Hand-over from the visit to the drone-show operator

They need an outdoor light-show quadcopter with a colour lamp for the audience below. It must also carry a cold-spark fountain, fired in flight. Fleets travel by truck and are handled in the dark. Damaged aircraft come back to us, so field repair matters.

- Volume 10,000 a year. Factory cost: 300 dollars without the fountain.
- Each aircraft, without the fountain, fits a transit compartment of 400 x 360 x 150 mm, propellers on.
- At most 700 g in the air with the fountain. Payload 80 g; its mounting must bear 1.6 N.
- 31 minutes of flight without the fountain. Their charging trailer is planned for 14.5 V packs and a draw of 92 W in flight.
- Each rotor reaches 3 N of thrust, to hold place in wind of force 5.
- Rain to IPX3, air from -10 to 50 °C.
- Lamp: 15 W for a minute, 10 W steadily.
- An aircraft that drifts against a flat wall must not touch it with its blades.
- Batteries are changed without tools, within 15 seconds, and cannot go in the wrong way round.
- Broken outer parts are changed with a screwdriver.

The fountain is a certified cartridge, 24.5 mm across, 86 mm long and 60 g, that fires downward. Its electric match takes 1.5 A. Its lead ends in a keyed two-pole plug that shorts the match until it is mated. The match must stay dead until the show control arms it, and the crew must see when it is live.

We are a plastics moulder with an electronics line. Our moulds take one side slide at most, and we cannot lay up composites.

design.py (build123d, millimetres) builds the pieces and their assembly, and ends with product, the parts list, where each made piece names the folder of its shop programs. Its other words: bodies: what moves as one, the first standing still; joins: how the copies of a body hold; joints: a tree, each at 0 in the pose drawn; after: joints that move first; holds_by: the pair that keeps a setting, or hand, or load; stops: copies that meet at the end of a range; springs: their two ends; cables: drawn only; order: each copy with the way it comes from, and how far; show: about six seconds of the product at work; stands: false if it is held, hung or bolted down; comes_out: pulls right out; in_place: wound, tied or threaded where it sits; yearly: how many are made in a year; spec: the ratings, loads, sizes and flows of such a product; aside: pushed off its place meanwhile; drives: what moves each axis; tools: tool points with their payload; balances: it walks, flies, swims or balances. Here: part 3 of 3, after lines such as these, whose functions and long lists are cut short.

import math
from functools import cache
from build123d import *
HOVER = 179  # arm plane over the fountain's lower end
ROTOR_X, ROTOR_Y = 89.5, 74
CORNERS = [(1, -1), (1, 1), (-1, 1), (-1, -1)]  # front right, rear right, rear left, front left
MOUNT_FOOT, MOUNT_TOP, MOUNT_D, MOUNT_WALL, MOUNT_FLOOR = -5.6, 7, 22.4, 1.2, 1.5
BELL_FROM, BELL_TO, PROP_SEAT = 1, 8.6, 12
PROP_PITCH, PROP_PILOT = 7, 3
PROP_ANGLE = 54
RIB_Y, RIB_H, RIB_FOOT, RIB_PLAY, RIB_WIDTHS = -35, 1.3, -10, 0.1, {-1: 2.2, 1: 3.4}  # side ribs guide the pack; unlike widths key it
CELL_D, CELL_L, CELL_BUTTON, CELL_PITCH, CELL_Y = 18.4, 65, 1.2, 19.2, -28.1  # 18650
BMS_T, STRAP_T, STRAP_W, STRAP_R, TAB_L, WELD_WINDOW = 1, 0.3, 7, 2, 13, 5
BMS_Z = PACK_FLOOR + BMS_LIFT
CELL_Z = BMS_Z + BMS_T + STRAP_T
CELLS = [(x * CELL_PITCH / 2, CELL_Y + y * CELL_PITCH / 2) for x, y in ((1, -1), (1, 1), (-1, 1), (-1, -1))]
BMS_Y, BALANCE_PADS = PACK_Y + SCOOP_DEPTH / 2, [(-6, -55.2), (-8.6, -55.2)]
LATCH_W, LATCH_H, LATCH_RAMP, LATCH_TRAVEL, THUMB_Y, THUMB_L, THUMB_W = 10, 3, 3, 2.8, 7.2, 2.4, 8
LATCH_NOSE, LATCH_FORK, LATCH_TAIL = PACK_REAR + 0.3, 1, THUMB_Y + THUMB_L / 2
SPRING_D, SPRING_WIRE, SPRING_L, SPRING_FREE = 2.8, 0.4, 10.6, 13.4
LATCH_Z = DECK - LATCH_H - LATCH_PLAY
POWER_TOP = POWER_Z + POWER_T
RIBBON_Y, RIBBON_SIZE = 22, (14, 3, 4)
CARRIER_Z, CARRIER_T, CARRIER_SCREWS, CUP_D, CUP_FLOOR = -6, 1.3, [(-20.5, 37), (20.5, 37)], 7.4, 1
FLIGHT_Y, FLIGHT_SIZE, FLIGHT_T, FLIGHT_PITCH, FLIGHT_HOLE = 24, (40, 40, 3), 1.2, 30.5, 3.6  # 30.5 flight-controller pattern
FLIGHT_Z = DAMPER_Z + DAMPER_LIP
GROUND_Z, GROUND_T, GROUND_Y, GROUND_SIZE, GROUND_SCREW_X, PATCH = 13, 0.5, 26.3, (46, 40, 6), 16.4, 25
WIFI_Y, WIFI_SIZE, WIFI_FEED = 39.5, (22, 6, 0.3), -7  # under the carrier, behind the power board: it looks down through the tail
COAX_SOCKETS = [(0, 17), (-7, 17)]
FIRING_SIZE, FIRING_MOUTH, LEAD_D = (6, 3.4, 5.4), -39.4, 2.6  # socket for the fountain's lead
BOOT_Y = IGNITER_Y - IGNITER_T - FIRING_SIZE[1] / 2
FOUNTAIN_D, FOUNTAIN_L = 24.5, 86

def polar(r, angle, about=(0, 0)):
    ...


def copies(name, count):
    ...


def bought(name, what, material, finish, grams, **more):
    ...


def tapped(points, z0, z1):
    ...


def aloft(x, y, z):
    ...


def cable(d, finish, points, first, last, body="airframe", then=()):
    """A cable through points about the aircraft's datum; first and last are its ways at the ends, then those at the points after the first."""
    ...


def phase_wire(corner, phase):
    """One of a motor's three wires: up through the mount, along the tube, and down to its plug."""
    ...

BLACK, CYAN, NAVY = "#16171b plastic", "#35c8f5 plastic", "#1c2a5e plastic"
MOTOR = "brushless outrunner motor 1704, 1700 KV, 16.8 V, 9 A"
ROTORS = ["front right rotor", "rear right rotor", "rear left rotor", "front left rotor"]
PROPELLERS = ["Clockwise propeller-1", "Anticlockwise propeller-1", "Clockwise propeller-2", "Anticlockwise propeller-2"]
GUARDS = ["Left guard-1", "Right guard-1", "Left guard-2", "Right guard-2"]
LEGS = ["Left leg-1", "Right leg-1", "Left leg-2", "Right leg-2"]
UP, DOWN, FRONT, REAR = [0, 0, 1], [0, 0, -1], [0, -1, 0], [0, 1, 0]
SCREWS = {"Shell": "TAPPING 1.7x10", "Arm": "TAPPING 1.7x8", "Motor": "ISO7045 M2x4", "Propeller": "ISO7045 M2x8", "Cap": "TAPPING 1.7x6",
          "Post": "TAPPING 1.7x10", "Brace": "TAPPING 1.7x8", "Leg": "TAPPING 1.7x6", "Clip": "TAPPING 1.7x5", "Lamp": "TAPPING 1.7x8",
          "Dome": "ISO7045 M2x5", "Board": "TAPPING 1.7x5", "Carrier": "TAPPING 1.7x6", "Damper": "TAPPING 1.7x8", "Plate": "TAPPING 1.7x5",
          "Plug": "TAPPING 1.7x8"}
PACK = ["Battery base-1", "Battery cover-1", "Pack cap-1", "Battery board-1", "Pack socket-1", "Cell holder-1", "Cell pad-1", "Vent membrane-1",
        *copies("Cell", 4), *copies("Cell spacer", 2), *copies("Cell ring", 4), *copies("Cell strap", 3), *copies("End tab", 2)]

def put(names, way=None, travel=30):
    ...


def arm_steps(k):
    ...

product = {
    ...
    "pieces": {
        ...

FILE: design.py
        **bought("Motor bearing", MOTOR, "steel", "steel", 0.2), **bought("Magnet ring", MOTOR, "steel and neodymium", "steel", 4.3),
        **bought("Motor bell", MOTOR, "aluminium and steel", "black anodised", 1.7, threads=tapped([(-PROP_PITCH / 2, 0), (PROP_PITCH / 2, 0)], -PROP_SEAT, -9)),
        **bought("Cell", "CELL 18650", "steel", "green plastic", 47),  # lithium-ion in a steel can, 3.63 V, 3.5 Ah, 10 A steady, 18 A for seconds
        **bought("Cell ring", "insulating paper ring 17.5 x 10.5, self-adhesive", "paper", "dark green paper", 0.04),
        **bought("Vent membrane", "venting membrane 17 x 7, self-adhesive, lets go at 0.2 bar", "ePTFE", "black plastic", 0.03),
        **bought("Pack socket", "battery blade socket, 5 poles, keyed, floating contacts, 18 A a pole", "PA9T and copper alloy", "black plastic", 1.2),
        **bought("Pack blades", "battery blade header, 5 poles, keyed, one short, 18 A a pole", "PA9T and copper alloy", "gold", 0.9),
        **bought("Phase socket", "2 mm bullet socket, upright, for boards, 15 A", "brass", "gold", 0.12),
        **bought("Phase plug", "2 mm bullet plug with coloured sleeve, 15 A", "brass", "black plastic", 0.15),
        **bought("Ribbon socket", "flat cable socket, 20 ways, 0.5 mm, upright", "LCP", "white plastic", 0.25),
        **bought("Lamp header", "pin header 2 x 5, 1.27 mm, 1 A a pin", "LCP and brass", "black plastic", 0.2),
        **bought("Lamp socket", "board socket 2 x 5, 1.27 mm, 1 A a pin", "LCP and brass", "black plastic", 0.2),
        **bought("Port socket", "USB Type-C receptacle, 3 A", "stainless steel", "steel", 0.5),
        **bought("Port plug", "USB Type-C plug, upright, 3 A", "stainless steel", "steel", 0.6),
        **bought("Patch antenna", "GNSS ceramic patch antenna 25 x 25 x 4, L1, with lead", "ceramic", "#d8c9a3 ceramic", 10),
        **bought("Wifi antenna", "5.8 GHz foil antenna 22 x 6, self-adhesive, with lead", "polyimide", "black plastic", 0.3),
        **bought("Damper", "silicone damping grommet for a 3.6 hole", "silicone", "blue rubber", 0.07),
        **bought("Damper sleeve", "flanged brass eyelet 2.5 x 3.6", "brass", "brass", 0.1),
        **bought("Firing socket", "board socket, 2 poles, 2 mm, keyed, side entry, 2 A", "PA9T", "white plastic", 0.2),
        **bought("Lead boot", "plug with moulded boot, 2 poles, 2 mm, keyed, shorted until mated, 2 A", "PA6", CYAN, 0.4),
        **bought("Fountain", "cold fountain stage effect 24.5 x 86 with electric match and plug-in lead, certified", "card", "#4fd8ff paint", 60),
        **bought("Band", "cable tie 4.8 x 200, nylon, 220 N", "pa66", "#7fe6ff plastic", 0.7, flexible=True),
        **{f"{name} screw": {"bought": size, "finish": "blackened steel"} for name, size in SCREWS.items()},  # the M2 machine screws come with a locking patch
    },
    "bodies": {
        "airframe": ["Lower shell-1"],
        **{name: [f"Motor bell-{k + 1}", f"Magnet ring-{k + 1}", PROPELLERS[k], *copies("Propeller screw", 8)[2 * k:2 * k + 2]] for k, name in enumerate(ROTORS)},
        "latch": ["Latch-1"],
        "battery": PACK,
    },
    "joins": [
        *([f"{part}-{n}", f"Arm tube-{n}", "glue"] for part in ("Collar", "Motor mount") for n in range(1, 5)),
        *([f"Side rod-{k // 2 + 1}", leg, "glue"] for k, leg in enumerate(LEGS)),  # two legs and their rod are one spare part
        *([brace, "Stay rod-1", "glue"] for brace in copies("Brace", 2)),  # the shells' rims shut on the rod's middle
        *([f"Arm clamp-{n}", f"Arm tube-{n}", "clamp"] for n in range(1, 5)),
        ["Patch antenna-1", "Ground plate-1", "glue"], ["Wifi antenna-1", "Carrier-1", "glue"], ["Cell pad-1", "Battery cover-1", "glue"], ["Pack cap-1", "Battery cover-1", "glue"],
        *([f"Cell ring-{n}", f"Cell-{n}", "glue"] for n in range(1, 5)),
        # Beads of silicone make the cells one block with the case; those that fill the grooves between the cells are not listed
        *(["Cell holder-1", part, "glue"] for part in ("Cell-1", "Cell-4", "Battery base-1")),
        *([star, cell, "glue"] for star in copies("Cell spacer", 2) for cell in copies("Cell", 4)),
        ["Vent membrane-1", "Battery base-1", "glue"], ["Status lens-1", "Plug lid-1", "glue"],
        ["Pack socket-1", "Battery base-1", "glue"], ["Plug case-1", "Plug lid-1", "glue"],  # each bead of glue is also the seal
        *([part, "Power board-1", "solder"] for part in ("Pack blades-1", "Port socket-1", "Lamp socket-1", "Ribbon socket-1", *copies("Phase socket", 12))),
        ["Ribbon socket-2", "Flight board-1", "solder"], ["Lamp header-1", "Lamp board-1", "solder"], *([part, "Igniter board-1", "solder"] for part in ("Port plug-1", "Firing socket-1")),
        ["Battery base-1", "Battery cover-1", "weld"],  # by ultrasound; the tongue's energy director is drawn melted down
        # Spot welds on the cans. The balance wires are soldered to the upper straps beforehand
        *([f"Cell strap-{strap}", f"Cell-{cell}", "weld"] for strap, cell in ((1, 1), (1, 3), (2, 2), (2, 4), (3, 3), (3, 2))),
        ["End tab-1", "Cell-1", "weld"], ["End tab-2", "Cell-4", "weld"],
        # The socket and the tabs are reflowed with the board; the lower strap is soldered last, through a plated hole
        *([part, "Battery board-1", "solder"] for part in ("Pack socket-1", "End tab-1", "End tab-2", "Cell strap-3")),
        *([f"Phase plug-{n}", f"Phase socket-{n}", "press"] for n in range(1, 13)), ["Lead boot-1", "Firing socket-1", "snap"],
        *([f"Stay-{n}", f"Side rod-{n}", "snap"] for n in (1, 2)),
        *([band, part, "tie"] for band in copies("Band", 2) for part in ("Fountain-1", "Stay-1", "Stay-2")),
    ],
    "joints": [
        *({"name": name, "type": "hinge", "on": "airframe", "moves": name, "at": aloft(x * ROTOR_X, y * ROTOR_Y, MOUNT_FOOT - BELL_TO / 2), "axis": [0, 0, x * y]}
          for name, (x, y) in zip(ROTORS, CORNERS)),
        {"name": "latch", "type": "slide", "on": "airframe", "moves": "latch", "at": aloft(0, THUMB_Y, LATCH_Z + LATCH_H / 2), "axis": [0, 1, 0], "range": [0, LATCH_TRAVEL]},
        {"name": "battery", "type": "slide", "on": "airframe", "moves": "battery", "at": aloft(0, RIB_Y, 0), "axis": UP, "range": [0, 42],
         "comes_out": True, "after": {"latch": LATCH_TRAVEL}, "holds_by": ["Latch-1", "Battery cover-1"]},
    ],
    "stops": [{"joint": "latch", "at": 0, "between": ["Latch-1", "Latch plate-1"]}, {"joint": "latch", "at": LATCH_TRAVEL, "between": ["Latch-1", "Latch plate-1"]},
              {"joint": "battery", "at": 0, "between": ["Battery base-1", "Upper shell-1"]}],
    "springs": [{"copy": "Latch spring-1", "from": ["airframe", aloft(0, LATCH_FORK + SPRING_L, LATCH_Z + LATCH_H / 2)],
                 "to": ["latch", aloft(0, LATCH_FORK, LATCH_Z + LATCH_H / 2)]}],
    # 0.0056 N m an ampere: 5 A steady, 8 A at the driver's limit. Hover takes 2.8 A at 11,200 rpm; twice the weight 5.5 A at 16,000
    "drives": [{"joint": name, "by": [f"Motor base-{k + 1}", f"Motor bell-{k + 1}"], "rated": 0.028, "peak": 0.045, "speed": 96000, "brake": False}
               for k, name in enumerate(ROTORS)],
    "tools": [{"on": "Band-1", "at": [0, 0, FOUNTAIN_L / 2], "payload_kg": 0.08}],
    "balances": True,
    "stands": False,  # the fountain hangs below the feet, and the longer feet for start and landing are still to be worked out; without the fountain the aircraft stands on its feet up to 40 degrees
    # Rails
    #   VBAT  14.5 V (9 to 16.8), 6.5 A in hover: four cells > straps > battery board (30 A fuse, cut-off at 40 A) > two blades a pole > power board
    #         The power board measures the motors' sum, and the processor holds the pack to 18 A: it sheds the lamp first, then the common throttle,
    #         so that any motor still gets its 8 A to steer. 18 A lift 1.8 times the loaded weight on a full pack, and 1.6 times on a half-spent one
    #         Without that limit the drives draw 28 A at most, which boards, blades, fuse and cut-off bear
    #         The pack is off until the short middle blade joins its protector to plus: the power blades mate dead, then the aircraft turns on
    #   +5V   5 V, 1 A: converter on the power board > flat lead > flight board
    #   +3V3  3.3 V, 0.9 A: two regulators on the flight board
    # Loads
    #   motors 1 to 4, 8 A peak each: controllers U1 to U4 of the power board, each with six transistors and a shunt > three bullet plugs > three wires in the arm
    #   lamp: VBAT and four dimming lines > board connector > four current drivers on the lamp board; 20 W for a minute and a half, until its thermistor holds it to 11 W
    #   electric match, 1.5 A: VBAT, switched by the arm line > port > controller and firing transistor on the igniter board > firing socket > the fountain's lead
    #         The lead's plug shorts the match until it is mated. It goes in last, with the pack home and the status light dark
    #   inertial units, magnetometers, barometer, memory: on the flight board; patch and foil antennas: coaxial leads
    #   cell voltages: two balance wires and the three lower strips > protector and balancer on the battery board, which needs no host
    #   pack voltage and current: monitor on the power board > I2C in the flat lead
    #   cell temperature: second thermistor on the battery board > middle blade > second monitor on the power board > I2C
    #         The processor lands at 60 C, before the protector cuts the pack off at 65
    #   stop: no button, brake or encoder; resistors pull the speed and arm lines low, so motors and port are off unless the processor drives them
    "cables": [
        *(phase_wire(corner, phase) for corner in range(4) for phase in range(3)),
        cable(0.3, "white plastic", [(0, RIBBON_Y, POWER_TOP + 1), (0, RIBBON_Y, -17.4), (0, RIBBON_Y + 3, -14.6), (0, RIBBON_Y + 10, -14.4), (0, RIBBON_Y + 13, -11.4),
                                     (0, RIBBON_Y + 10, -8.4), (0, RIBBON_Y + 3, -8.2), (0, RIBBON_Y, -5), (0, RIBBON_Y, FLIGHT_Z - 1)], UP, UP, then=(UP,)),  # folded, to lift the board
        cable(1.13, "grey rubber", [(0, GROUND_Y, GROUND_Z + GROUND_T), (2.6, GROUND_Y - 2, 8.8), (9, 15, 8.4), (0, 8, 8.6), (-10, 16, 8.6), (-7, 28, 8.4), (-1, 35, 7),
                                    (0, FLIGHT_Y + COAX_SOCKETS[0][1], FLIGHT_Z + FLIGHT_T + 1.9)], DOWN, REAR),  # looped, to lift the shell
        cable(1.13, "black rubber", [(WIFI_FEED, WIFI_Y - 0.5, CARRIER_Z), (WIFI_FEED, 42.4, -1.8), (WIFI_FEED, 46, 2.2),
                                     (WIFI_FEED, FLIGHT_Y + COAX_SOCKETS[1][1], FLIGHT_Z + FLIGHT_T + 1.9)], UP, FRONT, then=((0, 1, 0.4), UP)),
        *(cable(0.8, "white rubber", [(x * CELL_PITCH / 2, CELLS[0][1] - 3, CELL_Z + CELL_L + 0.7), (x * CELL_PITCH / 2, -47, CELL_Z + CELL_L + 0.7), (x * CELL_PITCH / 2, -53, 45),
                                      (pad[0], -53, 5), (pad[0], -53, -3), (*pad, BMS_Z + BMS_T)], FRONT, DOWN, "battery") for x, pad in zip((1, -1), BALANCE_PADS)),
        cable(LEAD_D, "#7ff0ff rubber", [(0, BOOT_Y, -47), (0, BOOT_Y + 0.3, -51), (-0.5, -40.5, -58), (-4.3, -34, -67.5), (-9.5, -27, -76.5), (-10.3, -22, -83.5), (-5.5, -18, -88.5),
                                         (0, -(FOUNTAIN_D + LEAD_D) / 2 - 0.8, -97), (0, -(FOUNTAIN_D + LEAD_D) / 2, -115), (0, -(FOUNTAIN_D + LEAD_D) / 2, 4 - HOVER)], DOWN, DOWN),
        *(cable(0.8, "#7ff0ff rubber", [(x, -(FOUNTAIN_D + LEAD_D) / 2, 4 - HOVER), (x, -11.6, 0.5 - HOVER), (x, -2.6, 0.5 - HOVER), (x, 0, 3 - HOVER)], DOWN, UP, then=(REAR, REAR))
          for x in (-0.5, 0.5)),  # the lead's two cores, to the match in the nozzle
    ],
    "order": [
        put("Lower shell-1"), put("Heat sink-1", DOWN), put("Thermal pad-1", DOWN),
        {"group": "lamp", "steps": [put("Lamp board-1"), put("Lamp header-1", UP)]}, put("@lamp", DOWN), put(copies("Lamp screw", 3), DOWN),
        put("Gasket-1", DOWN), put("Dome-1", DOWN, 50), put(copies("Dome screw", 2), DOWN, 50),
        {"group": "power", "steps": [put("Power board-1"), put(["Pack blades-1", "Ribbon socket-1", *copies("Phase socket", 12)], UP), put(["Port socket-1", "Lamp socket-1"], DOWN)]},
        put("@power", UP, 40), put(copies("Board screw", 2), UP, 40),
        *(arm_steps(k) for k in range(4)), *(put(f"@arm {n}", UP) for n in range(1, 5)),
        put(copies("Arm clamp", 4), UP), put(copies("Arm screw", 8), UP), put(copies("Phase plug", 12), UP),
        {"group": "carrier", "steps": [put("Carrier-1"), put("Wifi antenna-1", DOWN)]},
        put("@carrier", UP, 40), put([*copies("Carrier screw", 2), *copies("Board screw", 4)[2:]], UP, 40),
        {"group": "flight", "steps": [put("Flight board-1"), put("Ribbon socket-2", DOWN), put(copies("Damper", 4), UP, 10), put(copies("Damper sleeve", 4), UP, 10)]},
        put("@flight", UP), put(copies("Damper screw", 4), UP), put("Stay rod-1", UP),
        {"group": "top", "steps": [put("Upper shell-1"), {"group": "antenna", "steps": [put("Ground plate-1"), put("Patch antenna-1", UP)]}, put("@antenna", DOWN, 40),
                                   put(copies("Plate screw", 2), DOWN, 40), put("Latch-1", UP), put("Latch spring-1", UP), put("Latch plate-1", UP),
                                   put(copies("Plate screw", 4)[2:], UP), put("Bay seal-1", UP, 45)]},
        put("@top", UP, 50), put(copies("Shell screw", 4), UP),
        put(LEGS, DOWN, 40), put(copies("Leg screw", 8), DOWN, 20),
        put(copies("Side rod", 2), UP, 8), put(copies("Cross rod", 2), UP, 8), put(copies("Leg clip", 4), UP, 8), put(copies("Clip screw", 4), UP, 10),
        put(copies("Guard link", 2), UP), put(GUARDS, UP, 50), put(copies("End link", 2), UP), put(copies("Cap screw", 12), UP), put(copies("Post screw", 8), UP),
        put(copies("Brace", 2), UP), put(copies("Brace screw", 4), DOWN, 15),
        *({"put": [name], "path": [[0, 0, -3.5], [*polar(170, y * (90 + x * (90 - PROP_ANGLE))), -3.5]]} for name, (x, y) in zip(PROPELLERS, CORNERS)),
        put(copies("Propeller screw", 8), DOWN, 12),
        {"group": "pack", "steps": [
            put("Battery base-1"), put("Vent membrane-1", UP),
            {"group": "cells", "steps": [
                put("Cell holder-1"), put(copies("Cell", 4), UP), put("Cell spacer-1", DOWN), put("Cell spacer-2", UP), put(copies("Cell ring", 2), UP),
                put(copies("Cell ring", 4)[2:], DOWN), put(copies("Cell strap", 2), UP), put("Cell strap-3", DOWN),
                {"group": "monitor", "steps": [put("Battery board-1"), put(copies("End tab", 2), UP), put("Pack socket-1", DOWN)]}, put("@monitor", DOWN)]},
            put("@cells", UP, 40), put("Cell pad-1", UP), put("Battery cover-1", UP, 60), put("Pack cap-1", UP)]},
        {**put("@pack", UP, 50), "aside": {"Latch-1": [0, LATCH_TRAVEL, 0]}},
        {"group": "igniter", "steps": [put("Plug case-1"), {"group": "board", "steps": [put("Igniter board-1"), put("Port plug-1", REAR), put("Firing socket-1", FRONT)]},
                                       put("@board", FRONT), put("Plug lid-1", FRONT), put("Status lens-1", FRONT)]},
        {"put": ["@igniter"], "path": [[0, -40, 0], [0, -40, 150]]}, put(copies("Plug screw", 2), FRONT),  # down behind the end link, then back
        put("Stay-1", [-1, 0, 0], 8), put("Stay-2", [1, 0, 0], 8), put("Fountain-1", DOWN, 100), {"put": copies("Band", 2), "in_place": "tied"},
        put("Lead boot-1", DOWN, 10),
    ],
    "show": [{"move": {name: 360 for name in ROTORS}, "seconds": 1.5}, {"light": True, "seconds": 0.5},
             {"move": {name: 3960 for name in ROTORS}, "seconds": 4, "steady": True}],
    "spec": {"grams": 606, "size": [350, 318, None], "volts": 14.5, "watts": 94, "ip": 3, "run_hours": 0.52,
             "loads": [*({"on": mount, "newtons": 3, "way": UP} for mount in copies("Motor mount", 4)), {"on": "Fountain-1", "newtons": 1.6, "way": DOWN}]},
}
